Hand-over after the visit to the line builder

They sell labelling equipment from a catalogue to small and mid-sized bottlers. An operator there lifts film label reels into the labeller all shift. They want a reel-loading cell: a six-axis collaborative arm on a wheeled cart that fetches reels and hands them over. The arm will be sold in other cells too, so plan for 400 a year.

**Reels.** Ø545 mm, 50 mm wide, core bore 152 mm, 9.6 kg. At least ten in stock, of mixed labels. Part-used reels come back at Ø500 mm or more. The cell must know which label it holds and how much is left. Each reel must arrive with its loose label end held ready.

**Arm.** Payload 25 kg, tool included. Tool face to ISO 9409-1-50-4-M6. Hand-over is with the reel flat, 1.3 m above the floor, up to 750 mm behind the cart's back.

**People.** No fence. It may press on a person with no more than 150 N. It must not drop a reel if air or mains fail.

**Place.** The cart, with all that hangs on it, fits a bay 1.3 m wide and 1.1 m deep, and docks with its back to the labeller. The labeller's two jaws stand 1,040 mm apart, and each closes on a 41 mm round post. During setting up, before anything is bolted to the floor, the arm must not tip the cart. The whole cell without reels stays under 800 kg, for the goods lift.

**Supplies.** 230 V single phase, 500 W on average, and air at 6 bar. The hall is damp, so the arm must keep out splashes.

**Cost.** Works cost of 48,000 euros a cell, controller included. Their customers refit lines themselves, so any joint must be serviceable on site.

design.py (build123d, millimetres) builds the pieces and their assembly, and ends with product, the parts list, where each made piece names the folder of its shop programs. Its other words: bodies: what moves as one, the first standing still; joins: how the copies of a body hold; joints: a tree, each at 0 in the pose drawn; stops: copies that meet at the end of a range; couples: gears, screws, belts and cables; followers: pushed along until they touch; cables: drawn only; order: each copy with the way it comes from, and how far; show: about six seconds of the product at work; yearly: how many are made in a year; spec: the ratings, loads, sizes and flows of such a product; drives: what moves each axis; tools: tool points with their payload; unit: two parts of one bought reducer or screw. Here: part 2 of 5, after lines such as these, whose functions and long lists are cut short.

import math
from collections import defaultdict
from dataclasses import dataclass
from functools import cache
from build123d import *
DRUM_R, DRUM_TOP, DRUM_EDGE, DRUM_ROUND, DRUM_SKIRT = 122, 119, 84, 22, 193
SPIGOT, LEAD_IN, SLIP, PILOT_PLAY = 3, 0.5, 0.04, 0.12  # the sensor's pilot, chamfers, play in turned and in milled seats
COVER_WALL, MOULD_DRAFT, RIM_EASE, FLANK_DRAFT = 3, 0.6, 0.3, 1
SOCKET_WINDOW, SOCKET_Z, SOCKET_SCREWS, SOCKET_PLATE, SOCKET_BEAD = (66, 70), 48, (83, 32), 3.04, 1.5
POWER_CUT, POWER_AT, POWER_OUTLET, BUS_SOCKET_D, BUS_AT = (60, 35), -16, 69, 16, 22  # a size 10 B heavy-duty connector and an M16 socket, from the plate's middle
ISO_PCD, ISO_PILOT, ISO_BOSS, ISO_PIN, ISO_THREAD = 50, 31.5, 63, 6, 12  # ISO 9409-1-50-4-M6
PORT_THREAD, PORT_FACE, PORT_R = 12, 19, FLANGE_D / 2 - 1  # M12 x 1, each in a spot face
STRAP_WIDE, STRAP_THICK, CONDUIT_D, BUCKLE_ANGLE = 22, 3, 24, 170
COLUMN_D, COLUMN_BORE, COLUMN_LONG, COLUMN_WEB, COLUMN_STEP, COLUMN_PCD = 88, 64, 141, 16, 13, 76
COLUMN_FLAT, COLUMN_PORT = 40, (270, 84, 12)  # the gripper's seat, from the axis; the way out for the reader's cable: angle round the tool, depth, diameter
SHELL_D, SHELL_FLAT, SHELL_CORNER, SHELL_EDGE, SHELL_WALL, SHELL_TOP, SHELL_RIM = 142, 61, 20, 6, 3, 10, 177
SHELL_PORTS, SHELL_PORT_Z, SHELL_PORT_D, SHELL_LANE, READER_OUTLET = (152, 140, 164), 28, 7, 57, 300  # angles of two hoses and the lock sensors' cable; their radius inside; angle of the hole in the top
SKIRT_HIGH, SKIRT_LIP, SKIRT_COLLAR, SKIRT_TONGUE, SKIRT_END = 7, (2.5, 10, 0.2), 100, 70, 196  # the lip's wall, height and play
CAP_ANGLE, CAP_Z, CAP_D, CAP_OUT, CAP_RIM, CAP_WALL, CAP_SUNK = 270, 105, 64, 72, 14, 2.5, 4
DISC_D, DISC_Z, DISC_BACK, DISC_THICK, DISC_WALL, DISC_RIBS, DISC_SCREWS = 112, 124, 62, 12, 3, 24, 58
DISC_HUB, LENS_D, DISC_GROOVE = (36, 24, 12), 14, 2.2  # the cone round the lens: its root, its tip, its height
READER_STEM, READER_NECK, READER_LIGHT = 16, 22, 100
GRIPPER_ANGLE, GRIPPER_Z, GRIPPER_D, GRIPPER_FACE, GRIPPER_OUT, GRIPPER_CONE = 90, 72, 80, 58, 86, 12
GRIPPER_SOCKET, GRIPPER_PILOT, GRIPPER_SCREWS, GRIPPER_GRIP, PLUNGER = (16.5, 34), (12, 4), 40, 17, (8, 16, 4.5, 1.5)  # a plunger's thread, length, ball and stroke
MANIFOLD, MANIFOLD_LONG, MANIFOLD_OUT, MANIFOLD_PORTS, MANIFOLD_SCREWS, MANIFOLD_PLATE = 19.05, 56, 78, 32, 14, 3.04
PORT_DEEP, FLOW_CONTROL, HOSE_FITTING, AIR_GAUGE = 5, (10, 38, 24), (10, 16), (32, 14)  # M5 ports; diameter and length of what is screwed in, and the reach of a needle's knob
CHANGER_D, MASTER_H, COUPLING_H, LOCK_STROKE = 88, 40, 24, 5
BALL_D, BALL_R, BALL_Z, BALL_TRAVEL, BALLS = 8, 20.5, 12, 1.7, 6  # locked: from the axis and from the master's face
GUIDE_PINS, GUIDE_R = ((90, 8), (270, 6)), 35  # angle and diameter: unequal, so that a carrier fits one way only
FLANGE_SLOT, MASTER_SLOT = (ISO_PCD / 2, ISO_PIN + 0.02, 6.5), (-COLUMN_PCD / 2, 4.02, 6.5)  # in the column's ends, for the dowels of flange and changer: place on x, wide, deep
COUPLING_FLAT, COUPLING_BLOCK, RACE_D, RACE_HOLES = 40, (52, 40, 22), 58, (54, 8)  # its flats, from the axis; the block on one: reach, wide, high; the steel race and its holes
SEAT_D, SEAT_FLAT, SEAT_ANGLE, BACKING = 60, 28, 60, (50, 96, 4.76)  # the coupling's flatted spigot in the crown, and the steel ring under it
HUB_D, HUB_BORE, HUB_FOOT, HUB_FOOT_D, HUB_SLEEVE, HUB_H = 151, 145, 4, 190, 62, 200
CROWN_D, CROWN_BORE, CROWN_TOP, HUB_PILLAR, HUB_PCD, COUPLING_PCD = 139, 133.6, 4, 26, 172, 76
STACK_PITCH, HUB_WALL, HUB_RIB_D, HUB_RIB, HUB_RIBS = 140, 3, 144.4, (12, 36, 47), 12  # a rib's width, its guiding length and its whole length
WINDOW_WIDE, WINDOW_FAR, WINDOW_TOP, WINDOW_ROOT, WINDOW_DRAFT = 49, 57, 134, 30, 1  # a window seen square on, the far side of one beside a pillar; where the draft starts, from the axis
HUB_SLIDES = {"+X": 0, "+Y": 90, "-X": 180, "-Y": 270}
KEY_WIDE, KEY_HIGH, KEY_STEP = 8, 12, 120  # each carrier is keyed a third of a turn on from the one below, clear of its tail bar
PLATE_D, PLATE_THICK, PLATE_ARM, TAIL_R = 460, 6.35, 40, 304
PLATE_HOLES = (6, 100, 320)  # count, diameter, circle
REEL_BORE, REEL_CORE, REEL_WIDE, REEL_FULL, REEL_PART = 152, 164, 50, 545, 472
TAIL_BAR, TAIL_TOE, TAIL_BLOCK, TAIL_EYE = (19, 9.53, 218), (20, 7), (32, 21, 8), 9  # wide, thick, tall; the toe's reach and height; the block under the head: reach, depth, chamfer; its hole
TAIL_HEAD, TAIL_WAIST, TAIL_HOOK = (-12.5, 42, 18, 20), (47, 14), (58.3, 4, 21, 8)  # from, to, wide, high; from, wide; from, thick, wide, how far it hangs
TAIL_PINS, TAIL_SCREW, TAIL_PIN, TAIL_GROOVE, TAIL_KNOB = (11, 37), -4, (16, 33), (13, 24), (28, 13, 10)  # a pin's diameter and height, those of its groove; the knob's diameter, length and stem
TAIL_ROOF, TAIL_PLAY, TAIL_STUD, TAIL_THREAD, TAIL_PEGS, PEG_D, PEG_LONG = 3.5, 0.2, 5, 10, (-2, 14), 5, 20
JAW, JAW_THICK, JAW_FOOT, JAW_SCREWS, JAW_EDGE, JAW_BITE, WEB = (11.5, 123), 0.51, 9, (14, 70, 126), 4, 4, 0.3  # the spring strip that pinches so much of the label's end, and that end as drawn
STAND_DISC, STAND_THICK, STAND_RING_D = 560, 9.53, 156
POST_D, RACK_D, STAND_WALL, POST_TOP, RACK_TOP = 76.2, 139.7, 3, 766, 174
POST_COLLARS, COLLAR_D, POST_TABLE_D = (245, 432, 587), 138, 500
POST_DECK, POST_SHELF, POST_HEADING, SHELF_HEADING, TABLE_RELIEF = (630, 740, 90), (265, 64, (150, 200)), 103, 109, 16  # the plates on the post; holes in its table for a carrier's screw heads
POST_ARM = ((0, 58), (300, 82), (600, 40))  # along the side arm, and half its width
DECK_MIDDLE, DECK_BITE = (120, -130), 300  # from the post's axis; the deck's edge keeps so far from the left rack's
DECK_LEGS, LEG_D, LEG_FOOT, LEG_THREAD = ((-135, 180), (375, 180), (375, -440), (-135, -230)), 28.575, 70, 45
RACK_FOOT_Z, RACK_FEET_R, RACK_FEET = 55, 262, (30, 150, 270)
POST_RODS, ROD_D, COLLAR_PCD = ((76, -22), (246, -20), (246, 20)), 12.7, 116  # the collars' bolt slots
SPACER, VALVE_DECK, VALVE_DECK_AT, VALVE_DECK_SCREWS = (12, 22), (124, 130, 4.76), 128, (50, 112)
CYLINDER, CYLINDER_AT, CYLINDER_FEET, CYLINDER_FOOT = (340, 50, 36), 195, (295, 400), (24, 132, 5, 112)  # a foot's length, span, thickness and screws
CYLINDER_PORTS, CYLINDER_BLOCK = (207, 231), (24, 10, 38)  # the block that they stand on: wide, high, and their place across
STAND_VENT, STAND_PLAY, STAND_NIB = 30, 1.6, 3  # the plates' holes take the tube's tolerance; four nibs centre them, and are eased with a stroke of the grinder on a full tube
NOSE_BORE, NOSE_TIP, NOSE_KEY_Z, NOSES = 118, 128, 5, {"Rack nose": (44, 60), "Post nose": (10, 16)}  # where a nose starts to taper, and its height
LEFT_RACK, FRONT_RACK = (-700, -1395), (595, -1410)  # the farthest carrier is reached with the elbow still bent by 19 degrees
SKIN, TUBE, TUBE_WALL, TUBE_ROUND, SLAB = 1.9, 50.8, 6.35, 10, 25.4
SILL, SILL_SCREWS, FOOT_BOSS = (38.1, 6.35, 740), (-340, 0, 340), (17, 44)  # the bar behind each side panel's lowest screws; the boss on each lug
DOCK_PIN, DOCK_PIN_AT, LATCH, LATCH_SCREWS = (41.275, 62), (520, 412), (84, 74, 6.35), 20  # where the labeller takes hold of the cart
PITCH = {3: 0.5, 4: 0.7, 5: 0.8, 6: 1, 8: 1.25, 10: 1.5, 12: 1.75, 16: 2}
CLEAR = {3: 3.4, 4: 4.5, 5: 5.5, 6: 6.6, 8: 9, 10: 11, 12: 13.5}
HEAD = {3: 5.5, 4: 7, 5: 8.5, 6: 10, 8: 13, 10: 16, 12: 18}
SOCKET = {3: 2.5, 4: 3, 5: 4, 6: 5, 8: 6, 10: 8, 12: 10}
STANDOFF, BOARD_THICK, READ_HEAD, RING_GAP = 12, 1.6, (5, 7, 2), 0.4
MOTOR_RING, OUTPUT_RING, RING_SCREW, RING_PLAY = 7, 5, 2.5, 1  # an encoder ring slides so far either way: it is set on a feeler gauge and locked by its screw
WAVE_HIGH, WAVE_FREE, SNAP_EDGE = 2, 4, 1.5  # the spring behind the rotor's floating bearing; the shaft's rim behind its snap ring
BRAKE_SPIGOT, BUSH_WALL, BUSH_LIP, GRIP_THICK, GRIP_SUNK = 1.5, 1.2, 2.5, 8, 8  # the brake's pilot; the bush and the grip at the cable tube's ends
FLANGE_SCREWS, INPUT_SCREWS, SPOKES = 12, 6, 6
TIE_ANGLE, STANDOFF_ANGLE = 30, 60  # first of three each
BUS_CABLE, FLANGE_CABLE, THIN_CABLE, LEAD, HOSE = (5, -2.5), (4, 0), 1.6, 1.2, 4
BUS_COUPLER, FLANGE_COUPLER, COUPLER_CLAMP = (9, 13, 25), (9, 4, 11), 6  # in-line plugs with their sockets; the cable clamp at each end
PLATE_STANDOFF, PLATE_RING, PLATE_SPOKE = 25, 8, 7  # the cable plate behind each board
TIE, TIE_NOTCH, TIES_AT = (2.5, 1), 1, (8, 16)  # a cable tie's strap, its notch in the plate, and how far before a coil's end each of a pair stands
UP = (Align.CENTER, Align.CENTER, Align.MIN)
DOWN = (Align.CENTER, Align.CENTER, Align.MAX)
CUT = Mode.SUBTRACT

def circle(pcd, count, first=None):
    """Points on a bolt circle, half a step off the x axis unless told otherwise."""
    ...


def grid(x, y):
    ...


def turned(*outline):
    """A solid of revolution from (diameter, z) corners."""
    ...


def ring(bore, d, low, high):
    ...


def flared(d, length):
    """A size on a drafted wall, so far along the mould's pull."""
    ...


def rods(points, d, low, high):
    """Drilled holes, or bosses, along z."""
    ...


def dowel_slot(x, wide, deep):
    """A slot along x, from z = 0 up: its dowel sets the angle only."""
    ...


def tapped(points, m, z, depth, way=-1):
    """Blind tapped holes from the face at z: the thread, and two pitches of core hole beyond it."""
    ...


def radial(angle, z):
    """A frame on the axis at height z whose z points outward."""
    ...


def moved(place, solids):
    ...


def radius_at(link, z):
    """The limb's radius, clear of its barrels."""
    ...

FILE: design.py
# ---------------------------------------------------------------- joint cartridge, bought pieces
@cache
def make_reducer_housing(d):
    with BuildPart() as housing:
        add(turned((d.bore + 11, -d.depth - 2), (d.stator - 1, -d.depth - 2), (d.stator, -d.depth - 1.5), (d.stator, -d.depth), (d.body - 1.6, -d.depth), (d.body, 0.8 - d.depth), (d.body, 0), (d.od, 0),
                   (d.od, d.flange - 0.8), (d.od - 1.6, d.flange), (d.body, d.flange), (d.body, d.out_z - 1.8), (d.body - 1.6, d.out_z - 1), (d.out_d + 0.2, d.out_z - 1), (d.out_d + 0.2, 2), (d.bore + 11, 2)))
        add(ring(0, d.in_d + 0.2, -d.depth - 2, 2), mode=CUT)
        add(rods(circle(d.pcd, FLANGE_SCREWS), CLEAR[d.screw], 0, d.flange) + rods(circle(d.tie_pcd, 3, TIE_ANGLE), d.tie_screw, -d.depth, 3 * d.tie_screw - d.depth), mode=CUT)
    return housing.part


@cache
def make_reducer_output(d):
    with BuildPart() as output:
        add(turned((d.bore + 6, 2.1), (d.out_d, 2.1), (d.out_d, d.out_z - 0.5), (d.out_d - 1, d.out_z), (d.in_d + 0.8, d.out_z), (d.in_d, d.out_z - 0.4), (d.in_d, d.out_z - 3), (d.bore + 6, d.out_z - 3)))
        add(rods(circle(d.out_pcd, d.count), d.out_screw, d.out_z - 2 * d.out_screw, d.out_z), mode=CUT)
    return output.part


@cache
def make_reducer_input(d):
    with BuildPart() as shaft:
        add(turned((d.bore, d.in_z), (d.in_d - 0.6, d.in_z), (d.in_d, d.in_z + 0.3), (d.in_d, 2), (d.bore + 5.8, 2), (d.bore + 5.8, d.out_z - 3.5), (d.bore, d.out_z - 3.5)))
        add(rods(circle(d.in_pcd, INPUT_SCREWS), d.in_screw, d.in_z, d.in_z + 2.5 * d.in_screw), mode=CUT)
    return shaft.part


@cache
def make_stator(d):
    """Laminated stack with its potted end windings."""
    front, rear, outer, inner = d.stack_z, d.stack_z - d.stack, d.stator - 2 * d.rim, d.gap_d + 1
    with BuildPart() as stator:
        add(turned((d.gap_d, front), (inner, front), (inner, front + d.turns - 1), (inner + 2, front + d.turns), (outer - 2, front + d.turns), (outer, front + d.turns - 1), (outer, front), (d.stator, front),
                   (d.stator, rear + 0.4), (d.stator - 0.8, rear), (outer, rear), (outer, rear - d.turns + 1), (outer - 2, rear - d.turns), (inner + 2, rear - d.turns), (inner, rear - d.turns + 1), (inner, rear), (d.gap_d, rear)))
        with Locations((0, 0, rear)):
            with PolarLocations(d.gap_d / 2, 12, 15):  # slot mouths
                Box(0.8, 1.5, d.stack, align=UP, mode=CUT)
    return stator.part


@cache
def make_rotor(d):
    with BuildPart() as rotor:
        front, rear = d.stack_z + 1, d.stack_z - d.stack - 1
        add(turned((d.rotor, rear), (d.gap_d - 1.2, rear), (d.gap_d - 1.2, front), (d.rotor + 0.8, front), (d.rotor, front - 0.4)))
        with Locations((0, 0, d.stack_z - d.stack - 1)):
            with PolarLocations(d.gap_d / 2 - 0.6, 14, 5):  # between the magnets
                Box(3, 0.8, d.stack + 2, align=UP, mode=CUT)
    return rotor.part


@cache
def make_bearing_ring(size, low, outer):
    bore, od, wide = size
    middle, high, level, ball = (bore + od) / 2, low + wide, low + wide / 2, (od - bore) / 8
    edge, chamfered, race = (od, od - 0.8, middle + 0.1) if outer else (bore, bore + 0.8, middle - 0.1)
    return turned((edge, low), (race, low), (race, level - ball), (race + 2 * ball, level), (race, level + ball), (race, high), (chamfered, high), (edge, high - 0.4))


@cache
def make_wave_spring(d):
    """Bears on the outer ring alone, and holds the inner ring to the shaft's shoulder wherever the reducer puts that. Drawn at its working height."""
    thick, waves, _ = d.wave
    swing, turns = (WAVE_HIGH - thick) / 2, [2 * math.pi * k / (12 * waves) for k in range(12 * waves)]
    rims = [Edge.make_spline([(r * math.cos(a), r * math.sin(a), swing + swing * math.cos(waves * a)) for a in turns], periodic=True) for r in (d.wave_bore / 2, d.bearing[1] / 2 - 0.2)]
    with BuildPart() as spring:
        extrude(Face.make_surface_from_curves(*rims), amount=thick, dir=(0, 0, 1))
    return spring.part


@cache
def make_snap_ring(d):
    """A flat ring for a shallow groove, as the shaft's wall is thin."""
    thick = d.snap[0]
    with BuildPart() as snap:
        with BuildSketch():
            Circle(d.snap_d / 2 - 0.01)
            Circle(d.snap_d / 2 - 1.5 * thick, mode=CUT)
            Rectangle(d.snap_d, 6 * thick, align=(Align.MIN, Align.CENTER), mode=CUT)
        extrude(amount=thick)
    return snap.part


def brake_disc_d(d):
    return 2 * d.lead[1] - d.lead[0] - 2


@cache
def make_brake_body(d):
    """Friction plate, sprung armature and coil, round the disc. Its spigot centres it in the bearing's bore and seats the wave spring."""
    hub, front, disc = d.bearing[0] + 5.4, d.case_z, brake_disc_d(d) + 1
    with BuildPart() as brake:
        add(turned((hub + 1.6, front), (d.case_d, front), (d.case_d, front - 2.5), (d.case_d - 1.5, front - 2.5), (d.case_d - 1.5, front - 7), (d.case_d, front - 7), (d.case_d, d.brake_z + 0.5), (d.case_d - 1, d.brake_z),
                   (hub, d.brake_z), (hub, front - 5.5), (disc, front - 5.5), (disc, front - 2.5), (hub + 1.6, front - 2.5)))
        spigot, tip = d.bearing[1] - 0.02, front + BRAKE_SPIGOT
        add(turned((d.wave_bore - 0.2, front), (spigot, front), (spigot, tip - 0.3), (spigot - 0.6, tip), (d.wave_bore - 0.2, tip)))
        add(rods(circle(d.tie_pcd, 3, TIE_ANGLE), CLEAR[d.tie_screw], d.brake_z, front) + rods([(d.lead[1], 0)], d.lead[0], d.brake_z, front), mode=CUT)
        add(rods(circle(d.board_pcd, 3, STANDOFF_ANGLE), 3, d.brake_z, d.brake_z + 6.8), mode=CUT)
    return brake.part


@cache
def make_brake_disc(d):
    bore, hub, front, end = d.bearing[0] + 0.03, d.bearing[0] + 4.4, d.case_z, d.track_z + MOTOR_RING + RING_PLAY + 0.5
    with BuildPart() as disc:
        add(turned((bore, d.bearing_z - 1), (hub, d.bearing_z - 1), (hub, front - 2.55), (brake_disc_d(d), front - 2.55), (brake_disc_d(d), front - 5.45), (hub, front - 5.45), (hub, end), (bore, end)))
        with Locations((d.flat + 0.03, 0, end)):  # the flat in its bore
            Box(1.2, 2 * math.sqrt(bore - 1), front - 2.5 - end, align=(Align.MIN, Align.CENTER, Align.MIN))
    return disc.part


@cache
def make_encoder_ring(bore, d, low, high):
    """A magnetised steel hub that slides on its seat until its M3 set screw locks it."""
    with BuildPart() as hub:
        add(ring(bore + 0.01, d, low, high))
        add(radial(0, high - RING_SCREW) * ring(0, 3, bore / 2 - 1, d / 2 + 1), mode=CUT)
    return hub.part


def motor_ring(d):
    return d.bearing[0], d.bearing[0] + 7, d.track_z, d.track_z + MOTOR_RING


def output_ring(d):
    return d.ring_bore, d.ring_bore + 14, d.ring_z - OUTPUT_RING, d.ring_z


@cache
def make_edge_bush(d):
    """Rounds the tube's rear mouth for the cables; the encoder ring passes over it."""
    bore, lip = d.tube_bore - 2 * BUSH_WALL, d.tube_z - BUSH_LIP
    with BuildPart() as bush:
        add(turned((bore, lip), (d.ring_bore - 0.2, lip), (d.ring_bore - 0.2, d.tube_z), (d.tube_bore - 0.2, d.tube_z), (d.tube_bore - 0.2, d.tube_z + 8), (bore + 1, d.tube_z + 8), (bore, d.tube_z + 6)))
        fillet(bush.edges().filter_by(GeomType.CIRCLE).group_by(Axis.Z)[0].sort_by(SortBy.RADIUS)[0], 2)
    return bush.part


@cache
def make_read_head():
    with BuildPart() as head:
        Box(*READ_HEAD, align=UP)
    return head.part


@cache
def make_gauge_ring(d):
    middle = (d.sensor[0] + d.sensor[1]) / 2
    return ring(middle - 3.5, middle + 3.5, d.top - 1, d.top - 0.6)


@cache
def make_motor_plug(d):
    """A keyed four-pole plug and socket; its foot is pressed into the lead's hole, and its latch stands clear of the board. The fourth pole earths the joint; its tag is left off"""
    with BuildPart() as plug:
        Box(*d.plug, align=DOWN)
        with Locations((0, d.plug[1] / 2, 7 - d.plug[2])):
            Box(2, 2, 8)  # latch
        add(ring(d.lead[0] - 0.8, d.lead[0] + 0.05, 0, 4))
    return plug.part


@cache
def make_coupler(size, thick=0):
    """A keyed in-line plug and its socket along z, with their latch, and a clamp at each end for a cable of that thickness."""
    with BuildPart() as coupler:
        Box(*size)
        with Locations((0, size[1] / 2, 0)):
            Box(2, 1.6, size[2] / 3)
        if thick:
            Cylinder(thick / 2 + 1, size[2] + 2 * COUPLER_CLAMP)
    return coupler.part


@cache
def make_cable_tie(cables):
    """Drawn tight round the cable plate's ring, below z = 0, and the cables that lie on it."""
    wide, thick = TIE
    with BuildSketch(Plane.XZ) as bundle:
        Rectangle(PLATE_RING - 2 * TIE_NOTCH, SKIN, align=(Align.CENTER, Align.MAX))
        with Locations((0, sum(cables) - cables[-1] / 2)):
            RegularPolygon(cables[-1] / 2, 8, major_radius=False, rotation=22.5)
    hull = Face(Wire.make_convex_hull(bundle.sketch_local.edges()))
    with BuildPart() as tie:
        with BuildSketch(Plane.XZ):
            add(hull)
            offset(amount=thick)
            with Locations((PLATE_RING / 2 - TIE_NOTCH + thick, -SKIN / 2)):
                Rectangle(3.6, 5, align=(Align.MIN, Align.CENTER))  # head
            add(hull, mode=CUT)
        extrude(amount=wide / 2, both=True)
    return tie.part


@cache
def make_joint_seal(d):
    """A lip seal on the reducer's flange, as it is before it is fitted: 0.3 over its seat, its lip 0.6 under the flange."""
    bore, od, wide, z = d.seal
    return turned((od + 0.3, z), (od + 0.3, z + wide - 0.5), (od - 0.4, z + wide), (bore + 2, z + wide), (bore - 0.6, z + 1.6), (bore - 0.6, z + 0.8), (bore + 2, z))


@cache
def make_standoff(high):
    with BuildPart() as standoff:
        with BuildSketch():
            RegularPolygon(5.5 / 2, 6, major_radius=False)
        extrude(amount=high)
        Cylinder(1.5, 6, align=DOWN)
        add(ring(0, 3, high - 7, high), mode=CUT)
    return standoff.part


@cache
def make_cap_screw(m, length):
    with BuildPart() as screw:
        add(turned((0, -length), (m - 0.6, -length), (m, 0.3 - length), (m, 0), (HEAD[m], 0), (HEAD[m], 0.9 * m), (HEAD[m] - 0.2 * m, m), (0, m)))
        with BuildSketch(Plane.XY.offset(m)):
            RegularPolygon(SOCKET[m] / 2, 6, major_radius=False)
        extrude(amount=-0.55 * m, mode=CUT)
    return screw.part


@cache
def make_button_screw(m, length):
    with BuildPart() as screw:
        add(turned((0, -length), (m - 0.6, -length), (m, 0.3 - length), (m, 0), (1.9 * m, 0), (1.9 * m, 0.08 * m), (1.5 * m, 0.33 * m), (0.8 * m, 0.55 * m), (0, 0.55 * m)))
        with BuildSketch(Plane.XY.offset(0.55 * m)):
            RegularPolygon(0.3 * m, 6, major_radius=False)
        extrude(amount=-0.35 * m, mode=CUT)
    return screw.part


@cache
def make_set_screw(m, length):
    with BuildPart() as screw:
        add(turned((0, -length), (m - 0.7, -length), (m, 0.35 - length), (m, 0), (0, 0)))
        with BuildSketch():
            RegularPolygon(m / 4, 6, major_radius=False)
        extrude(amount=-0.55 * m, mode=CUT)
    return screw.part


@cache
def make_dowel(d, length):
    return turned((0, 0), (d - 0.8, 0), (d, 0.4), (d, length - 0.4), (d - 0.8, length), (0, length))


@cache
def make_nut(m, flats, high):
    with BuildPart() as nut:
        with BuildSketch():
            RegularPolygon(flats / 2, 6, major_radius=False)
            Circle(m / 2, mode=CUT)
        extrude(amount=high)
    return nut.part


@cache
def make_round_socket(m):
    return turned((0, -18), (m, -18), (m, 0), (m + 6, 0), (m + 6, 4), (m + 2, 4), (m + 2, 9), (m + 7, 9), (m + 7, 26), (m + 1, 28), (m + 1, 42), (m - 7, 48), (0, 48))


@cache
def make_power_connector():
    with BuildPart() as connector:
        with BuildSketch():
            RectangleRounded(93, 43, 5)
            with GridLocations(*SOCKET_SCREWS, 2, 2):
                Circle(CLEAR[4] / 2, mode=CUT)
        extrude(amount=4)
        with BuildSketch():
            RectangleRounded(73, 43, 6)
        extrude(amount=POWER_OUTLET + 19)
        with BuildSketch():  # the insert's back
            RectangleRounded(POWER_CUT[0] - 4, POWER_CUT[1] - 4, 2)
        extrude(amount=-15)
        add(Pos(0, 0, POWER_OUTLET) * Rot(0, 90, 0) * turned((0, 30), (34, 30), (34, 52), (26, 58), (0, 58)))
    return connector.part


@cache
def make_gland():
    with BuildPart() as gland:
        add(turned((6, -12), (20, -12), (20, 0), (22, 0), (22, 18), (16, 24), (6, 24)))
        with BuildSketch():
            RegularPolygon(12, 6, major_radius=False)
            Circle(3, mode=CUT)
        extrude(amount=5)
    return gland.part


@cache
def make_tool_socket():
    return turned((0, -9), (PORT_THREAD, -9), (PORT_THREAD, 0), (17, 0), (17, 4), (13, 4), (13, 8), (15, 8), (15, 20), (10, 24), (0, 24))


@cache
def make_teach_button():
    return turned((0, -9), (PORT_THREAD, -9), (PORT_THREAD, 0), (16, 0), (16, 2), (10, 2), (10, 4), (0, 4.5))


@cache
def make_light_module():
    """LEDs on a strip that is bonded under the light's upright run."""
    with BuildPart() as module:
        add(ring(2 * (DRUM_R - COVER_WALL - 2), 2 * (DRUM_R - COVER_WALL - 0.05), -62, -32))
        with Locations((0, DRUM_R, 0)):
            Box(14, 20, 2 * DRUM_R, mode=Mode.INTERSECT)
    return module.part


@cache
def make_strap(link, z):
    """A rubber strap that is wrapped round a limb, with its buckle, and the conduit's holder on +x."""
    play = 0 if (link, z) == STRAPS["Forearm strap low"][:2] else 1  # the last holder grips the conduit, the others let it slide
    low, high = z - STRAP_WIDE / 2, z + STRAP_WIDE / 2
    a, b = 2 * radius_at(link, low), 2 * radius_at(link, high)
    with BuildPart() as strap:
        add(turned((a - 0.6, low), (a + 2 * STRAP_THICK, low), (b + 2 * STRAP_THICK, high), (b - 0.6, high)))
        with BuildSketch(Plane.XY.offset(low + 2)):
            with Locations((holder_r(link, z), 0)):
                Circle(CONDUIT_D / 2 + 5)
                with Locations((-CONDUIT_D / 2 - 2.5, 0)):
                    Rectangle(11, 26)
                Circle(CONDUIT_D / 2 + play, mode=CUT)
        extrude(amount=STRAP_WIDE - 4)
        with Locations((0, 0, z)):
            with PolarLocations(radius_at(link, z) + STRAP_THICK + 1, 1, BUCKLE_ANGLE):
                Box(6, 28, STRAP_WIDE + 3)
    return strap.part


@cache
def holder_r(link, z):
    return round(radius_at(link, z)) + CONDUIT_D / 2 + 10


# ---------------------------------------------------------------- tool; z runs from the flange face away from the arm
def column_outline():
    outside = [(COLUMN_D - 1, COLUMN_LONG), (COLUMN_D, COLUMN_LONG - LEAD_IN), (COLUMN_D, COLUMN_STEP), (ISO_BOSS, COLUMN_STEP), (ISO_BOSS, 0), (ISO_PILOT - SLIP, 0), (ISO_PILOT - SLIP, -3.5), (ISO_PILOT - SLIP - 1, -4)]
    return outside, [(COLUMN_BORE + 1, COLUMN_LONG), (COLUMN_BORE, COLUMN_LONG - LEAD_IN), (COLUMN_BORE, COLUMN_WEB + 4), (20, COLUMN_WEB + 4), (20, -4)]


GRIPPER_SEAT, GRIPPER_LONG = radial(GRIPPER_ANGLE, GRIPPER_Z) * Pos(0, 0, COLUMN_FLAT), GRIPPER_OUT - COLUMN_FLAT
DISC_SEAT, CAP_SEAT = radial(0, DISC_Z) * Pos(0, 0, DISC_BACK), radial(CAP_ANGLE, CAP_Z) * Pos(0, 0, COLUMN_D / 2)
COLUMN_WALL, READER_SCREW = (COLUMN_D - COLUMN_BORE) / 2, circle(COLUMN_PCD, 1, 0)


@cache
def make_tool_column():
    """Carries the tool changer, the gripper and the reader inside the shell; its top mates with ISO 9409-1-50-4-M6"""
    outside, inside = column_outline()
    through = lambda d: ring(0, d, COLUMN_BORE / 2 - 3, COLUMN_D / 2 + 1)
    with BuildPart() as column:
        add(turned(*outside, *inside[::-1]))
        split(bisect_by=Plane(GRIPPER_SEAT), keep=Keep.BOTTOM)
        add(rods(circle(ISO_PCD, 4), CLEAR[6], 0, COLUMN_WEB + 4) + [dowel_slot(*FLANGE_SLOT)], mode=CUT)
        add(tapped(circle(COLUMN_PCD, 4), 5, COLUMN_LONG, 12) + tapped(circle(COLUMN_PCD, 4), 4, COLUMN_STEP, 10, 1), mode=CUT)
        add([Pos(0, 0, COLUMN_LONG - MASTER_SLOT[2]) * dowel_slot(*MASTER_SLOT)] + rods(READER_SCREW, 4, DISC_Z, COLUMN_LONG), mode=CUT)
        add([radial(CAP_ANGLE, CAP_Z) * through(5), radial(0, DISC_Z) * through(READER_STEM + 0.02), radial(*COLUMN_PORT[:2]) * through(COLUMN_PORT[2])], mode=CUT)
        add(moved(GRIPPER_SEAT, rods([(0, 0)], GRIPPER_PILOT[0], -COLUMN_WALL, 0) + rods(circle(GRIPPER_SCREWS, 2, 0), 5, -COLUMN_WALL, 0)), mode=CUT)
    return column.part


def shell_sketch(inset=0):
    """Round, with a flat behind the disc."""
    with BuildSketch() as outline:
        Circle(SHELL_D / 2 - inset)
        split(bisect_by=Plane.YZ.offset(SHELL_FLAT - inset), keep=Keep.BOTTOM)
        fillet(outline.edges().filter_by(GeomType.LINE).vertices(), SHELL_CORNER - inset)
    return outline.sketch


@cache
def shell_form(wall=0):
    """The shell's outside, or its hollow, drafted from its rim up."""
    with BuildPart() as form:
        extrude(Pos(0, 0, SHELL_RIM) * shell_sketch(wall), SHELL_TOP + wall - SHELL_RIM, taper=MOULD_DRAFT)
        fillet(form.edges().group_by(Axis.Z)[0], SHELL_EDGE - wall)
    return form.part


SHELL_OPENINGS = (GRIPPER_ANGLE, GRIPPER_Z, GRIPPER_D), (CAP_ANGLE, CAP_Z, CAP_D)

def shell_openings():
    """For the gripper and the cap, each drafted outward."""
    near, far = COLUMN_D / 2, SHELL_D / 2 + 40
    return [radial(angle, z) * turned((0, near), (d + 0.6, near), (flared(d + 0.6, far - near), far), (0, far)) for angle, z, d in SHELL_OPENINGS]


def shell_holes():
    """Frame and diameter of the holes that are drilled in its side."""
    return [(DISC_SEAT, READER_NECK + 1), *[(radial(angle, SHELL_PORT_Z) * Pos(0, 0, SHELL_D / 2), SHELL_PORT_D) for angle in SHELL_PORTS]]


@cache
def make_tool_shell(drilled=True):
    with BuildPart() as shell:
        add(shell_form())
        add([shell_form(SHELL_WALL), *shell_openings()], mode=CUT)
        add([ring(0, ISO_BOSS + 0.6, 0, COLUMN_STEP), *rods(circle(COLUMN_PCD, 4), CLEAR[4], 0, COLUMN_STEP)], mode=CUT)
        add(rods(circle(2 * SHELL_LANE, 1, READER_OUTLET), SHELL_PORT_D, 0, COLUMN_STEP), mode=CUT)
        if drilled:
            add([frame * ring(0, d, -8, 0) for frame, d in shell_holes()], mode=CUT)
    return shell.part


def collar_sketch(inset=0):
    """Round the changer, with a tongue over the block on the coupling."""
    with BuildSketch() as collar:
        Circle(SKIRT_COLLAR / 2 - inset)
        RectangleRounded(SHELL_FLAT - 0.5 - inset, SKIRT_TONGUE - 2 * inset, 6 - inset, align=(Align.MIN, Align.CENTER))
    return collar.sketch


@cache
def skirt_room():
    wall, high, play = SKIRT_LIP
    with BuildPart() as hollow:
        extrude(Pos(0, 0, SKIRT_HIGH - SHELL_WALL) * shell_sketch(SHELL_WALL + play + wall), SHELL_WALL - SKIRT_HIGH - high, taper=-MOULD_DRAFT)
    return hollow.part


@cache
def make_tool_skirt():
    """Closes the shell from below and steps in round the changer; z = 0 is the shell's rim, in which its lip is bonded."""
    _, high, play = SKIRT_LIP
    floor, end = SKIRT_HIGH - SHELL_WALL, SKIRT_END - SHELL_RIM
    with BuildPart() as skirt:
        extrude(shell_sketch(), SKIRT_HIGH, taper=MOULD_DRAFT)
        fillet(skirt.edges().group_by(Axis.Z)[-1], SHELL_EDGE)
        extrude(collar_sketch(), end, taper=MOULD_DRAFT)
        extrude(shell_sketch(SHELL_WALL + play), -high, taper=MOULD_DRAFT)
        add(skirt_room(), mode=CUT)
        extrude(Pos(0, 0, floor) * collar_sketch(SHELL_WALL), end - floor, taper=-MOULD_DRAFT, mode=CUT)
    return skirt.part


def disc_room():
    (root, tip, high), floor, w = DISC_HUB, DISC_THICK - DISC_WALL, DISC_WALL
    return turned((0, 0), (DISC_D - 2 * w, 0), (flared(DISC_D - 2 * w, -floor), floor), (root - 2 * w + 1, floor), (root - 2 * w + 0.8, DISC_THICK + 3), (tip - w, DISC_THICK + high - w), (0, DISC_THICK + high - w))


@cache
def make_tool_disc():
    """The frosted diffuser over the reader's ring light, with a cone that shades the lens."""
    (root, tip, high), top = DISC_HUB, DISC_THICK
    inner, outer = root + 6, DISC_D - 9
    with BuildPart() as disc:
        add(turned((0, 0), (DISC_D, 0), (flared(DISC_D, -top), top - 1), (DISC_D - 2.2, top), (root, top), (root - 0.2, top + 4), (tip, top + high), (0, top + high)))
        add([disc_room(), ring(0, LENS_D, top, top + high), ring(root, inner, top - 1, top), ring(outer, outer + 3, top - 1, top)], mode=CUT)
        with Locations((0, 0, top)):
            with PolarLocations((inner + outer) / 4, DISC_RIBS, 180 / DISC_RIBS):
                Box((outer - inner) / 2 + 1, DISC_GROOVE, 2, mode=CUT)
        add(rods(circle(DISC_SCREWS, 2, 90), CLEAR[3], 0, top), mode=CUT)
    return disc.part


@cache
def make_code_reader():
    """Reads the code on a reel's outer turn, so that the right label is fetched. Its stem is clamped in the column by a set screw"""
    seat, face, lens = COLUMN_D / 2 - DISC_BACK, DISC_THICK - DISC_WALL, DISC_THICK + DISC_HUB[2]
    stem, barrel = READER_STEM - SLIP, LENS_D - 0.6
    with BuildPart() as reader:
        add(turned((0, seat - COLUMN_WALL), (stem - 1, seat - COLUMN_WALL), (stem, seat - COLUMN_WALL + LEAD_IN), (stem, seat), (READER_NECK, seat), (READER_NECK, 1), (READER_LIGHT, 1), (READER_LIGHT, face),
                   (barrel, face), (barrel, lens + 1), (barrel - 4, lens + 1), (barrel - 5, lens - 2), (0, lens - 2)))
        add(rods(circle(DISC_SCREWS, 2, 90), 3, 2, face), mode=CUT)
    return reader.part


CAP_HIGH = CAP_OUT - COLUMN_D / 2


def cap_room():
    """The hollow round the cap's boss, and the screw's hole in it."""
    roof, seat, rim, bore = CAP_HIGH - CAP_WALL, CAP_HIGH - CAP_SUNK, CAP_HIGH - CAP_RIM, CAP_D - 2 * CAP_WALL
    boss, head = CLEAR[5] + 2 * CAP_WALL, HEAD[5] + 1 + 2 * CAP_WALL
    return [turned((boss, 0), (bore, 0), (bore, rim), (flared(bore, rim - roof), roof), (head + 0.1, roof), (head, seat - CAP_WALL), (flared(boss, seat), seat - CAP_WALL)),
            turned((0, 0), (flared(CLEAR[5], seat), 0), (CLEAR[5], seat), (0, seat))]


@cache
def make_tool_cap():
    """The lid of the opening through which hoses and cables are threaded and plugged; its boss stands on the column."""
    rim, core = CAP_HIGH - CAP_RIM, CAP_D / 2
    with BuildPart() as cap:
        add(turned((0, 0), (core, 0), (core, rim), (CAP_D, rim), (flared(CAP_D, -CAP_RIM), CAP_HIGH - 1), (CAP_D - 2.3, CAP_HIGH), (HEAD[5] + 1.1, CAP_HIGH), (HEAD[5] + 1, CAP_HIGH - CAP_SUNK), (0, CAP_HIGH - CAP_SUNK)))
        add(cap_room(), mode=CUT)
    return cap.part


GRIPPER_SOCKETS = circle(TAIL_PINS[1] - TAIL_PINS[0], 2, 90)
PLUNGERS = [radial(angle, GRIPPER_LONG - TAIL_GROOVE[1]) for angle in (90, 270)]
SOCKET_SIDE = (TAIL_PINS[1] - TAIL_PINS[0] + GRIPPER_SOCKET[0]) / 2


def gripper_outline():
    """From the face back to the body, and from the pilot's end forward."""
    pilot, long = GRIPPER_PILOT[0] - SLIP, GRIPPER_PILOT[1]
    return [(GRIPPER_FACE, GRIPPER_LONG), (GRIPPER_D, GRIPPER_LONG - GRIPPER_CONE)], [(pilot - 1, -long), (pilot, LEAD_IN - long), (pilot, 0), (GRIPPER_D - 1, 0), (GRIPPER_D, LEAD_IN)]


@cache
def make_tail_gripper():
    """With the wrist turned level, its two sockets go over a tail bar's pins, and a ball plunger catches the groove of each. A fork on the labeller strips the bar off by its knob."""
    (front, back), (d, deep) = gripper_outline(), GRIPPER_SOCKET
    socket = turned((0, GRIPPER_LONG - deep), (d, GRIPPER_LONG - deep), (d, GRIPPER_LONG - 1), (d + 2, GRIPPER_LONG), (0, GRIPPER_LONG))
    with BuildPart() as gripper:
        add(turned((0, GRIPPER_LONG), *front, *back[::-1], (0, back[0][1])))
        add([Pos(x, y, 0) * socket for x, y in GRIPPER_SOCKETS], mode=CUT)
        add(rods(circle(GRIPPER_SCREWS, 2, 0), CLEAR[5], 0, GRIPPER_GRIP) + rods(circle(GRIPPER_SCREWS, 2, 0), 9.5, GRIPPER_GRIP, GRIPPER_LONG), mode=CUT)
        add([frame * ring(0, PLUNGER[0], SOCKET_SIDE - 3, GRIPPER_D / 2 + 1) for frame in PLUNGERS], mode=CUT)
    return gripper.part


@cache
def make_ball_plunger():
    """z = 0 is the end that its ball stands out of"""
    m, long, ball, stroke = PLUNGER
    with BuildPart() as plunger:
        add(turned((0, 0), (m - 1.6, 0), (m, 0.8), (m, long), (0, long)))
        with Locations((0, 0, ball / 2 - stroke)):
            Sphere(ball / 2)
        with Locations((0, 0, long)):
            Box(m, 1.2, 3, mode=CUT)
    return plunger.part


# The manifold lies along its z. Frames that point out of its ports: the two lines come in on top and leave on the outer side; the gauge reads the locking line
MANIFOLD_IN, MANIFOLD_OUTLETS = ([radial(angle, side * MANIFOLD_PORTS / 2) * Pos(0, 0, MANIFOLD / 2) for side in (1, -1)] for angle in (0, 90))
MANIFOLD_END, MANIFOLD_FEET = Pos(0, 0, MANIFOLD_LONG / 2), [radial(180, side * MANIFOLD_SCREWS / 2) * Pos(0, 0, MANIFOLD / 2) for side in (1, -1)]
MANIFOLD_WAYS = [*[(frame, MANIFOLD / 2 + 3) for frame in MANIFOLD_IN], *[(frame, MANIFOLD / 2 - 1) for frame in MANIFOLD_OUTLETS], (MANIFOLD_END, (MANIFOLD_LONG - MANIFOLD_PORTS) / 2 - 1)]


@cache
def make_air_manifold():
    with BuildPart() as manifold:
        Box(MANIFOLD, MANIFOLD, MANIFOLD_LONG)
        core = 5 - PITCH[5]
        add([frame * turned((0, 0), (5, 0), (5, -PORT_DEEP - 1.5), (core, -PORT_DEEP - 1.5), (core, -deep), (0, -deep)) for frame, deep in MANIFOLD_WAYS], mode=CUT)
        add([frame * hole for frame in MANIFOLD_FEET for hole in tapped([(0, 0)], 4, 0, 9)], mode=CUT)
    return manifold.part


BRACKET_SCREWS, MANIFOLD_HOLES = circle(COLUMN_PCD, 4)[:2], [(side * MANIFOLD_SCREWS / 2, MANIFOLD_OUT) for side in (-1, 1)]


@cache
def make_manifold_bracket():
    """Lies on the shell's top, under two of its screws."""
    (x, y), end = BRACKET_SCREWS[0], MANIFOLD_OUT + MANIFOLD / 2
    with BuildPart() as bracket:
        with BuildSketch() as outline:
            Polygon((x + 9, y - 7), (x + 9, y + 8), (MANIFOLD_PORTS / 2, end), (-MANIFOLD_PORTS / 2, end), (-x - 9, y + 8), (-x - 9, y - 7), align=None)
            fillet(outline.vertices(), 4)
            Circle(ISO_BOSS / 2 + 0.5, mode=CUT)
            with Locations(BRACKET_SCREWS + MANIFOLD_HOLES):
                Circle(CLEAR[4] / 2, mode=CUT)
        extrude(amount=MANIFOLD_PLATE)
    return bracket.part


def air_fitting(d, long):
    """A push-in fitting for a 4 hose, with an M5 stud and a hexagon."""
    with BuildPart() as fitting:
        add(turned((2.5, -PORT_DEEP + 1), (5, -PORT_DEEP + 1), (5, 0), (d - 2, 0), (d - 2, long - 11), (d, long - 10), (d, long - 2), (d - 3, long - 2), (d - 3, long - 1), (d - 1, long - 1), (d - 1, long),
                   (HOSE + 0.1, long), (HOSE + 0.1, long - 10), (2.5, long - 10)))
        with BuildSketch():
            RegularPolygon(d / 2 - 0.5, 6, major_radius=False)
            Circle(1.25, mode=CUT)
        extrude(amount=4)
    return fitting.part


@cache
def make_hose_fitting():
    return air_fitting(*HOSE_FITTING)


@cache
def make_flow_control():
    """Its needle's knob points along y."""
    d, long, reach = FLOW_CONTROL
    with BuildPart() as control:
        add(air_fitting(d, long))
        add(radial(90, long - 8) * turned((0, 3), (d - 2, 3), (d - 2, reach / 2), (d, reach / 2), (d, reach - 1), (d - 2, reach), (0, reach)))
    return control.part


@cache
def make_air_gauge():
    d, thick = AIR_GAUGE
    return turned((0, -PORT_DEEP + 1), (5, -PORT_DEEP + 1), (5, 0), (11, 0), (11, 5), (d - 4, 5), (d, 7), (d, 5 + thick), (d - 4, 5 + thick), (d - 4, 3.5 + thick), (0, 3.5 + thick))


@cache
def make_changer_master():
    """A ball-lock tool changer. Its pilot and a dowel locate it on the column; two guide pins carry J6's torque into the coupling."""
    pilot, lip = COLUMN_BORE - SLIP, BALL_R + 1.7
    with BuildPart() as master:
        add(turned((0, -3), (pilot - 1, -3), (pilot, -2.5), (pilot, 0), (CHANGER_D, 0), (CHANGER_D, MASTER_H), (45.8, MASTER_H), (45.8, MASTER_H + 18), (40, MASTER_H + 22), (33.1, MASTER_H + 22),
                   (33.1, 26), (56.1, 26), (56.1, 10), (0, 10)))
        mouth = 2 * math.sqrt((BALL_D / 2) ** 2 - (lip - BALL_R) ** 2) + 0.02  # closed in, to keep the ball
        add([radial(360 * k / BALLS, MASTER_H + BALL_Z) * turned((0, 14), (BALL_D + 0.1, 14), (BALL_D + 0.1, lip), (mouth, lip), (mouth, 24), (0, 24)) for k in range(BALLS)], mode=CUT)
        for angle, d in GUIDE_PINS:
            add(Rot(0, 0, angle) * Pos(GUIDE_R, 0, MASTER_H) * turned((0, 0), (d - SLIP, 0), (d - SLIP, 6), (2, 12), (0, 12)))
        add(rods(circle(COLUMN_PCD, 4), CLEAR[5], 0, MASTER_H) + rods(circle(COLUMN_PCD, 4), 9.5, MASTER_H - 10, MASTER_H) + rods([(MASTER_SLOT[0], 0)], 4.02, 0, 7), mode=CUT)
    return master.part


@cache
def make_changer_piston():
    """Locked: its straight flank backs the balls, so they hold without air. Drawn back, its slim tip lets them in."""
    flank, tip, level = 2 * BALL_R - BALL_D - 0.02, 2 * (BALL_R - BALL_TRAVEL) - BALL_D - 0.02, MASTER_H + BALL_Z
    return turned((0, 10 + LOCK_STROKE), (56, 10 + LOCK_STROKE), (56, 26), (flank, 26), (flank, level + 0.5), (tip, level + 3.5), (tip, level + 8), (0, level + 8))


@cache
def make_ball():
    with BuildPart() as ball:
        Sphere(BALL_D / 2)
    return ball.part


def seat_sketch(play=0):
    """The coupling's spigot, flatted against turning."""
    with BuildSketch() as seat:
        Circle(SEAT_D / 2 + play)
        with PolarLocations(SEAT_FLAT + play, 1, SEAT_ANGLE):
            Rectangle(SEAT_D, SEAT_D, align=(Align.MIN, Align.CENTER), mode=CUT)
    return seat.sketch


@cache
def make_coupling():
    """The changer's tool side, on top of each carrier; z = 0 is its upper face. Its spigot lands on the backing ring, so the screws' preload passes the plastic by."""
    bore, race, reach = 46, 51, BALL_D / 2 * math.sqrt(2) + 0.03
    slope = lambda d: BALL_Z - reach + d / 2 - BALL_R  # the 45 degree lip that lies on the balls
    with BuildPart() as coupling:
        add(turned((bore + 4, 0), (CHANGER_D - 2, 0), (CHANGER_D, 1), (CHANGER_D, COUPLING_H), (race, COUPLING_H), (race, slope(race)), (bore, slope(bore)), (bore, 2)))
        Box(2 * COUPLING_FLAT, CHANGER_D + 2, COUPLING_H, align=UP, mode=Mode.INTERSECT)
        with BuildSketch():
            with Locations((COUPLING_FLAT - 4, 0)):
                RectangleRounded(COUPLING_BLOCK[0] - COUPLING_FLAT + 4, COUPLING_BLOCK[1], 2, align=(Align.MIN, Align.CENTER))
        extrude(amount=COUPLING_BLOCK[2])
        add([ring(RACE_D, RACE_D + 1, 0, 0.5), *rods(circle(*RACE_HOLES), 2.5, 0, 3)], mode=CUT)
        with BuildSketch(Plane.XY.offset(COUPLING_H)):
            add(seat_sketch())
            Circle(race / 2, mode=CUT)
        extrude(amount=CROWN_TOP)
        add(rods(circle(COLUMN_PCD, 4), 9.5, 0, COUPLING_H) + rods(circle(COUPLING_PCD, 3, 0), 5, COUPLING_H - 12, COUPLING_H), mode=CUT)
        for angle, d in GUIDE_PINS:
            add(Rot(0, 0, angle) * Pos(GUIDE_R, 0, 0) * turned((0, 0), (d + 2, 0), (d + 0.02, 1), (d + 0.02, 14), (0, 14)), mode=CUT)
    return coupling.part


@cache
def make_backing_ring():
    """Spreads the load of a hanging carrier under the hub's crown"""
    with BuildPart() as backing:
        add(ring(*BACKING[:2], 0, BACKING[2]))
        add(rods(circle(COUPLING_PCD, 3, 180), CLEAR[5], 0, BACKING[2]), mode=CUT)
    return backing.part


# ---------------------------------------------------------------- reel carriers and their stands
def crown_ribs(wall=0):
    """The ribs that centre the next hub within 0.3 and wedge it if it leans, or the flutes that core them out."""
    side, d, low, straight, tip = HUB_RIB[0] / 2 - wall, HUB_RIB_D - 2 * wall, STACK_PITCH - wall, STACK_PITCH + HUB_RIB[1], STACK_PITCH + HUB_RIB[2]
    with BuildPart() as rib:
        with BuildSketch(Plane.YZ):
            Polygon((-side, low), (side, low), (side - 0.4, straight), (1, tip), (-1, tip), (0.4 - side, straight), align=None)
        extrude(amount=HUB_D / 2)
        add(Rot(0, 0, 180) * turned((0, low), (d, low), (flared(d, low - straight), straight), (CROWN_D - 2 * wall - 2, tip), (0, tip)), mode=Mode.INTERSECT)
    return [Rot(0, 0, 360 * (k + 0.5) / HUB_RIBS) * rib.part for k in range(HUB_RIBS)]


def hub_room():
    """The hollow, with the slot at x for the key below."""
    shelf, under = STACK_PITCH - HUB_WALL, HUB_H - CROWN_TOP
    with BuildPart() as hollow:
        with BuildSketch():
            Rectangle(HUB_D, KEY_WIDE + 0.6, align=(Align.MIN, Align.CENTER))
        extrude(amount=KEY_HIGH + 2, taper=MOULD_DRAFT)
        add(turned((0, 0), (HUB_D + 0.1, 0), (HUB_D, HUB_FOOT), (flared(HUB_D, -KEY_HIGH), HUB_FOOT + KEY_HIGH), (0, HUB_FOOT + KEY_HIGH)), mode=Mode.INTERSECT)
        add(turned((0, 0), (HUB_BORE, 0), (flared(HUB_BORE, -shelf), shelf), (CROWN_BORE, shelf), (flared(CROWN_BORE, -50), shelf + 50), (CROWN_BORE - 4, under - 5.5), (CROWN_BORE - 10, under - 5),
                   (CROWN_BORE - 12, under - 1), (CROWN_BORE - 15, under), (0, under)))
        add(crown_ribs(HUB_WALL))
    return hollow.part


def window_spans(angle):
    """Across a slide: it forms one window, or those on both sides of a pillar."""
    return [(-WINDOW_WIDE / 2, WINDOW_WIDE / 2)] if angle % 180 else [(-WINDOW_FAR, -HUB_PILLAR / 2), (HUB_PILLAR / 2, WINDOW_FAR)]


def hub_windows():
    """Each is drafted along its slide."""
    with BuildPart() as windows:
        for angle in HUB_SLIDES.values():
            with BuildSketch(Plane(Rot(0, 0, angle) * Plane.YZ.offset(WINDOW_ROOT).location)):
                for near, far in window_spans(angle):
                    with Locations((near, HUB_SLEEVE)):
                        Rectangle(far - near, WINDOW_TOP - HUB_SLEEVE, align=(Align.MIN, Align.MIN))
            extrude(amount=HUB_D / 2, taper=-WINDOW_DRAFT)
    return windows.part


@cache
def make_hub():
    """Enters the reel's 152 core. Its ribbed crown nests in the next hub of a stack, which stands on the ring over its six pillars and takes the key on it."""
    knee = HUB_H - 12
    with BuildPart() as key:
        with BuildSketch(Plane.YZ.offset(CROWN_BORE / 2)):
            with Locations((0, STACK_PITCH)):
                Polygon((-KEY_WIDE / 2, 0), (KEY_WIDE / 2, 0), (KEY_WIDE / 2 - 0.1, KEY_HIGH - 5), (1, KEY_HIGH), (-1, KEY_HIGH), (0.1 - KEY_WIDE / 2, KEY_HIGH - 5), align=None)
        extrude(amount=HUB_D / 2)
        split(bisect_by=Plane(Pos(flared(HUB_D, -STACK_PITCH) / 2 - 0.2, 0, STACK_PITCH) * Rot(0, 90 - MOULD_DRAFT, 0)), keep=Keep.BOTTOM)
    with BuildPart() as hub:
        add(turned((0, 0), (HUB_FOOT_D, 0), (HUB_FOOT_D - 0.2, HUB_FOOT), (HUB_D, HUB_FOOT), (flared(HUB_D, HUB_FOOT - STACK_PITCH), STACK_PITCH), (CROWN_D, STACK_PITCH),
                   (flared(CROWN_D, STACK_PITCH - knee), knee), (CROWN_D - 5, HUB_H - 7), (CROWN_D - 10, HUB_H - 6.5), (CROWN_D - 12, HUB_H - 2), (CROWN_D - 17, HUB_H), (0, HUB_H)))
        add([*crown_ribs(), Rot(0, 0, KEY_STEP) * key.part])
        add(hub_windows(), mode=CUT)
        add(hub_room(), mode=CUT)
        extrude(Plane(Pos(0, 0, HUB_H) * Rot(0, 180, 0)) * seat_sketch(0.15), CROWN_TOP, taper=MOULD_DRAFT, mode=CUT)
        add(rods(circle(HUB_PCD, 3), CLEAR[5], 0, HUB_FOOT) + rods(circle(COUPLING_PCD, 3, 180), CLEAR[5], HUB_H - CROWN_TOP, HUB_H), mode=CUT)
    return hub.part


@cache
def carrier_plate_sketch():
    with BuildSketch() as plate:
        Circle(PLATE_D / 2)
        RectangleRounded(TAIL_R + TAIL_TOE[0] + 3, PLATE_ARM, 8, align=(Align.MIN, Align.CENTER))
        fillet(plate.vertices().filter_by(lambda v: abs(math.hypot(v.X, v.Y) - PLATE_D / 2) < 0.01), 20)
        Circle(HUB_D / 2 + 0.3, mode=CUT)
        with Locations(circle(PLATE_HOLES[2], PLATE_HOLES[0])):
            Circle(PLATE_HOLES[1] / 2, mode=CUT)
    return plate.sketch


PLATE_PEGS = [(TAIL_R + x, 0) for x in TAIL_PEGS]


@cache
def make_carrier_plate():
    with BuildPart() as plate:
        extrude(carrier_plate_sketch(), PLATE_THICK)
        add(rods(circle(HUB_PCD, 3), 5, 0, PLATE_THICK) + rods(PLATE_PEGS, PEG_D - 0.02, 0, PLATE_THICK), mode=CUT)
    return plate.part


# Frames whose z points out of the tail bar's holes: two pegs below, the jaw's screws in front, the head's screw and two pins on top, the knob at the end
TAIL_TOP = TAIL_BAR[2] + TAIL_HEAD[3] - TAIL_ROOF
TAIL_FEET, TAIL_FRONT = [Pos(x, 0, 0) * Rot(180, 0, 0) for x in TAIL_PEGS], Pos(0, -TAIL_BAR[1] / 2, 0) * Rot(90, 0, 0)
TAIL_END = Pos(TAIL_HOOK[0], 0, TAIL_BAR[2] + TAIL_HEAD[3] / 2 - 1) * Rot(0, 90, 0)
JAW_HOLES, PEG_HOLES = [(TAIL_BAR[0] / 2 - JAW_EDGE, z) for z in JAW_SCREWS], (PEG_LONG - 4, TAIL_TOE[1])  # the second peg passes the toe


@cache
def tail_bar_sketch():
    """Seen from the front: toe, bar, the block under the head, and the arm inside the head."""
    (wide, _, tall), (toe, low), (reach, deep, corner), end = TAIL_BAR, TAIL_TOE, TAIL_BLOCK, TAIL_HOOK[0]
    side = wide / 2
    with BuildSketch() as outline:
        Polygon((-side, 0), (toe, 0), (toe, low), (side, low), (side, tall - deep), (reach - corner, tall - deep), (reach, tall - deep + corner), (reach, tall + 1), (end, tall + 1), (end, TAIL_TOP), (-side, TAIL_TOP), align=None)
        with Locations(((side + reach) / 2, tall - deep / 2 + 2)):
            Circle(TAIL_EYE / 2, mode=CUT)
    return outline.sketch


@cache
def make_tail_bar():
    """Holds the label's end clear of the reel. It stands on two pegs and lifts off with the label."""
    thick = TAIL_BAR[1]
    with BuildPart() as bar:
        extrude(Plane.XZ * tail_bar_sketch(), thick / 2, both=True)
        add([frame * ring(0, PEG_D + 0.1, -deep, 0) for frame, deep in zip(TAIL_FEET, PEG_HOLES)] + moved(TAIL_FRONT, rods(JAW_HOLES, 3, -thick, 0)), mode=CUT)
        add(tapped([(x, 0) for x in TAIL_PINS], TAIL_STUD, TAIL_TOP, TAIL_THREAD) + tapped([(TAIL_SCREW, 0)], 4, TAIL_TOP, TAIL_THREAD), mode=CUT)
        add(moved(TAIL_END, tapped([(0, 0)], TAIL_STUD, 0, TAIL_THREAD)), mode=CUT)
    return bar.part


@cache
def tail_head_room():
    """The slot that takes the bar's arm"""
    start, roof = -TAIL_BAR[0] / 2 - TAIL_PLAY, TAIL_HEAD[3] - TAIL_ROOF
    with BuildPart() as slot:
        with BuildSketch(Plane.XY.offset(roof)):
            with Locations((start, 0)):
                Rectangle(TAIL_HOOK[0] - start, TAIL_BAR[1] + TAIL_PLAY, align=(Align.MIN, Align.CENTER))
        extrude(amount=-roof - TAIL_HOOK[3], taper=-MOULD_DRAFT)
    return slot.part


@cache
def make_tail_head(bored=True):
    """Seats the pins' shoulders and hooks over the cart's rail; z = 0 is its underside."""
    (start, stop, wide, high), (waist, narrow), (hook, thick, span, hang) = TAIL_HEAD, TAIL_WAIST, TAIL_HOOK
    half = [(start, wide / 2), (stop, wide / 2), (waist, narrow / 2), (hook, narrow / 2), (hook, span / 2), (hook + thick, span / 2)]
    with BuildPart() as head:
        with BuildSketch():
            Polygon(*[(x, -y) for x, y in half], *half[::-1], align=None)
        extrude(amount=high, taper=MOULD_DRAFT)
        with BuildSketch():
            with Locations((hook, 0)):
                Rectangle(thick, span, align=(Align.MIN, Align.CENTER))
        extrude(amount=-hang, taper=MOULD_DRAFT)
        add(tail_head_room(), mode=CUT)
        add(rods([(x, 0) for x in TAIL_PINS], CLEAR[TAIL_STUD], 0, high) + rods([(TAIL_SCREW, 0)], CLEAR[4], 0, high), mode=CUT)
        if bored:
            add(Pos(0, 0, -TAIL_BAR[2]) * TAIL_END * ring(0, CLEAR[TAIL_STUD], -1, thick + 1), mode=CUT)
    return head.part


@cache
def make_tail_jaw():
    """A spring strip, screwed down along one edge; the label's end is pushed under the other."""
    with BuildPart() as jaw:
        with BuildSketch():
            with Locations((TAIL_BAR[0] / 2, JAW_FOOT)):
                RectangleRounded(*JAW, 2, align=(Align.MAX, Align.MIN))
            with Locations(JAW_HOLES):
                Circle(CLEAR[3] / 2, mode=CUT)
        extrude(amount=JAW_THICK)
    return jaw.part


@cache
def make_tail_pin():
    (d, high), (groove, z) = TAIL_PIN, TAIL_GROOVE
    with BuildPart() as pin:
        with BuildSketch(Plane.XZ) as outline:
            Polygon((0, -12), (TAIL_STUD / 2, -12), (TAIL_STUD / 2, 0), (d / 2, 0), (d / 2, z - 3), (groove / 2, z - 1.5), (groove / 2, z + 1.5), (d / 2 - 0.5, z + 2.5), (d / 2 - 0.5, high), (0, high), align=None)
            fillet(outline.vertices().group_by(Axis.Y)[-1].sort_by(Axis.X)[-1], 6)
        revolve(axis=Axis.Z)
    return pin.part


@cache
def make_tail_knob():
    d, long, stem = TAIL_KNOB
    return turned((0, -12), (TAIL_STUD, -12), (TAIL_STUD, 0), (9, 0), (9, stem), (d - 2, stem), (d, stem + 1), (d, stem + long - 1), (d - 2, stem + long), (0, stem + long))


@cache
def make_reel(d):
    with BuildPart() as reel:
        add(turned((REEL_BORE, 0), (d, 0), (d, REEL_WIDE), (REEL_CORE, REEL_WIDE), (REEL_CORE, REEL_WIDE + 1), (REEL_BORE, REEL_WIDE + 1)))
        r, x, y, end = d / 2 - 0.6, TAIL_R - TAIL_BAR[0] / 2, TAIL_BAR[1] / 2, TAIL_R + TAIL_BAR[0] / 2 - JAW[0] + JAW_BITE
        leaves = math.atan2(y, x) + math.acos(r / math.hypot(x, y))
        u, v = r * math.cos(leaves), r * math.sin(leaves)
        with BuildSketch():  # the label's end, drawn out taut, round the tail bar's edge and under its jaw
            Polygon((u - 2 * WEB, v), (x - WEB, y), (x - WEB, -y - WEB), (end, -y - WEB), (end, -y), (x, -y), (x, y + WEB), (u, v), align=None)
        extrude(amount=REEL_WIDE, dir=(0, 0, 1))
    return reel.part


RACK_TUBE, POST_TUBE = RACK_TOP - RACK_FOOT_Z - 2 * STAND_THICK, POST_TOP - POST_COLLARS[0] - STAND_THICK  # each ends under the table, which caps it
LEG_LONG = POST_COLLARS[0] - STAND_THICK - LEG_FOOT


@cache
def make_stand_tube(d, long):
    return ring(d - 2 * STAND_WALL, d, 0, long)


@cache
def make_stand_foot():
    """A rack's base, on three levellers whose anchors lie outside its rim"""
    with BuildPart() as foot:
        with BuildSketch():
            Circle(STAND_DISC / 2)
            Circle(STAND_VENT / 2, mode=CUT)
            with PolarLocations(RACK_FEET_R, len(RACK_FEET), RACK_FEET[0]):
                Circle(FOOT_BOSS[0] / 2, mode=CUT)
        extrude(amount=STAND_THICK)
    return foot.part


@cache
def make_deck_leg():
    """Takes a leveller's stem"""
    with BuildPart() as leg:
        add(ring(0, LEG_D, 0, LEG_LONG))
        add(tapped([(0, 0)], 16, 0, LEG_THREAD, 1), mode=CUT)
    return leg.part


def nose_outline(name):
    straight, high = NOSES[name]
    return [(max(NOSE_TIP, HUB_RIB_D - 1.5 * (high - straight)), high), (flared(HUB_RIB_D, -straight), straight), (HUB_RIB_D, 0)]


@cache
def make_stand_nose(name):
    """Leads a hub in, and follows its bore so closely that a stack can't lean off it. A dowel along x keys the hub"""
    with BuildPart() as nose:
        add(turned((NOSE_BORE, NOSES[name][1]), *nose_outline(name), (NOSE_BORE, 0)))
        add(radial(0, NOSE_KEY_Z) * ring(0, KEY_WIDE - 0.02, NOSE_BORE / 2 - 1, HUB_D / 2), mode=CUT)
    return nose.part


@cache
def make_stand_ring(bore, d):
    return ring(bore, d, 0, STAND_THICK)


@cache
def post_hole():
    with BuildSketch() as hole:
        Circle((POST_D + STAND_PLAY) / 2)
        for turn in (0, 90):
            Rectangle(2 * POST_D, STAND_NIB, turn, mode=CUT)
        Circle(POST_D / 2 + 0.05)
    return hole.sketch


@cache
def post_deck_sketch():
    with BuildSketch() as deck:
        with Locations(DECK_MIDDLE):
            RectangleRounded(*POST_DECK)
        with Locations([tuple(round(a - b) for a, b in zip(LEFT_RACK, POST_AT))]):
            Circle(DECK_BITE, mode=CUT)
        fillet(deck.edges().filter_by(GeomType.CIRCLE).sort_by(SortBy.RADIUS)[-1].vertices(), 20)
    return deck.sketch


@cache
def make_post_deck():
    with BuildPart() as deck:
        extrude(post_deck_sketch(), STAND_THICK)
        add(rods(circle(COLLAR_PCD, 4), 8, 0, STAND_THICK), mode=CUT)
    return deck.part


@cache
def make_post_collar():
    with BuildPart() as collar:
        with BuildSketch():
            Circle(COLLAR_D / 2)
            add(post_hole(), mode=CUT)
            with PolarLocations(COLLAR_PCD / 2 + 10, 4, 45):
                SlotCenterToCenter(20, CLEAR[8], mode=CUT)
        extrude(amount=STAND_THICK)
    return collar.part


@cache
def make_flat(long, wide, thick, holes=(), hole=0):
    """A plain plate along x."""
    with BuildPart() as flat:
        with BuildSketch():
            RectangleRounded(long, wide, 4)
            if holes:
                with Locations(list(holes)):
                    Circle(hole / 2, mode=CUT)
        extrude(amount=thick)
    return flat.part


LATCH_HOLES = tuple((side * LATCH_SCREWS / 2, LATCH[1] / 2 - 12) for side in (-1, 1))


@cache
def make_post_table():
    """A carrier stands on it with its hub's foot; the heads of its three screws sink into the holes."""
    with BuildPart() as table:
        add(ring(STAND_VENT, POST_TABLE_D, 0, STAND_THICK))
        add(rods(circle(HUB_PCD, 3), TABLE_RELIEF, 0, STAND_THICK), mode=CUT)
    return table.part


@cache
def make_post_shelf():
    """The lower plate of the side arm, which stands out from the post along x."""
    reach, wide, holes = POST_SHELF
    with BuildPart() as shelf:
        with BuildSketch():
            Circle(COLLAR_D / 2 - 8)
            RectangleRounded(reach, wide, 10, align=(Align.MIN, Align.CENTER))
            add(post_hole(), mode=CUT)
            with Locations([(x, 0) for x in holes]):
                Circle(CLEAR[8] / 2, mode=CUT)
        extrude(amount=STAND_THICK)
    return shelf.part


DECK_SPACERS = [(VALVE_DECK_AT + x, y) for x, y in grid(*VALVE_DECK_SCREWS)]
CYLINDER_SPACERS = [(x, side * CYLINDER_FOOT[3] / 2) for x in CYLINDER_FEET for side in (-1, 1)]
GAUGE_VALVE_SCREWS = [(0, y) for y in (-18, 18)]


@cache
def post_arm_sketch():
    with BuildSketch() as arm:
        Polygon(*[(x, -y) for x, y in POST_ARM], *POST_ARM[::-1], align=None)
        fillet(arm.vertices().filter_by(lambda v: v.X > 1), 12)
        Circle(COLLAR_D / 2 - 8)
        add(post_hole(), mode=CUT)
    return arm.sketch

@cache
def make_post_arm():
    """The upper plate of the side arm; it carries the reel gauge."""
    with BuildPart() as arm:
        extrude(post_arm_sketch(), STAND_THICK)
        add(rods(DECK_SPACERS + CYLINDER_SPACERS, 5, 0, STAND_THICK), mode=CUT)
    return arm.part


@cache
def make_valve_deck(tap=True):
    with BuildPart() as deck:
        add(make_flat(*VALVE_DECK, tuple(grid(*VALVE_DECK_SCREWS)), CLEAR[5]))
        if tap:
            add(rods(GAUGE_VALVE_SCREWS, 4, 0, VALVE_DECK[2]), mode=CUT)
    return deck.part


@cache
def make_spacer():
    return ring(CLEAR[5], SPACER[0], 0, SPACER[1])


GAUGE_PORTS = [(x, -CYLINDER_BLOCK[2]) for x in CYLINDER_PORTS]
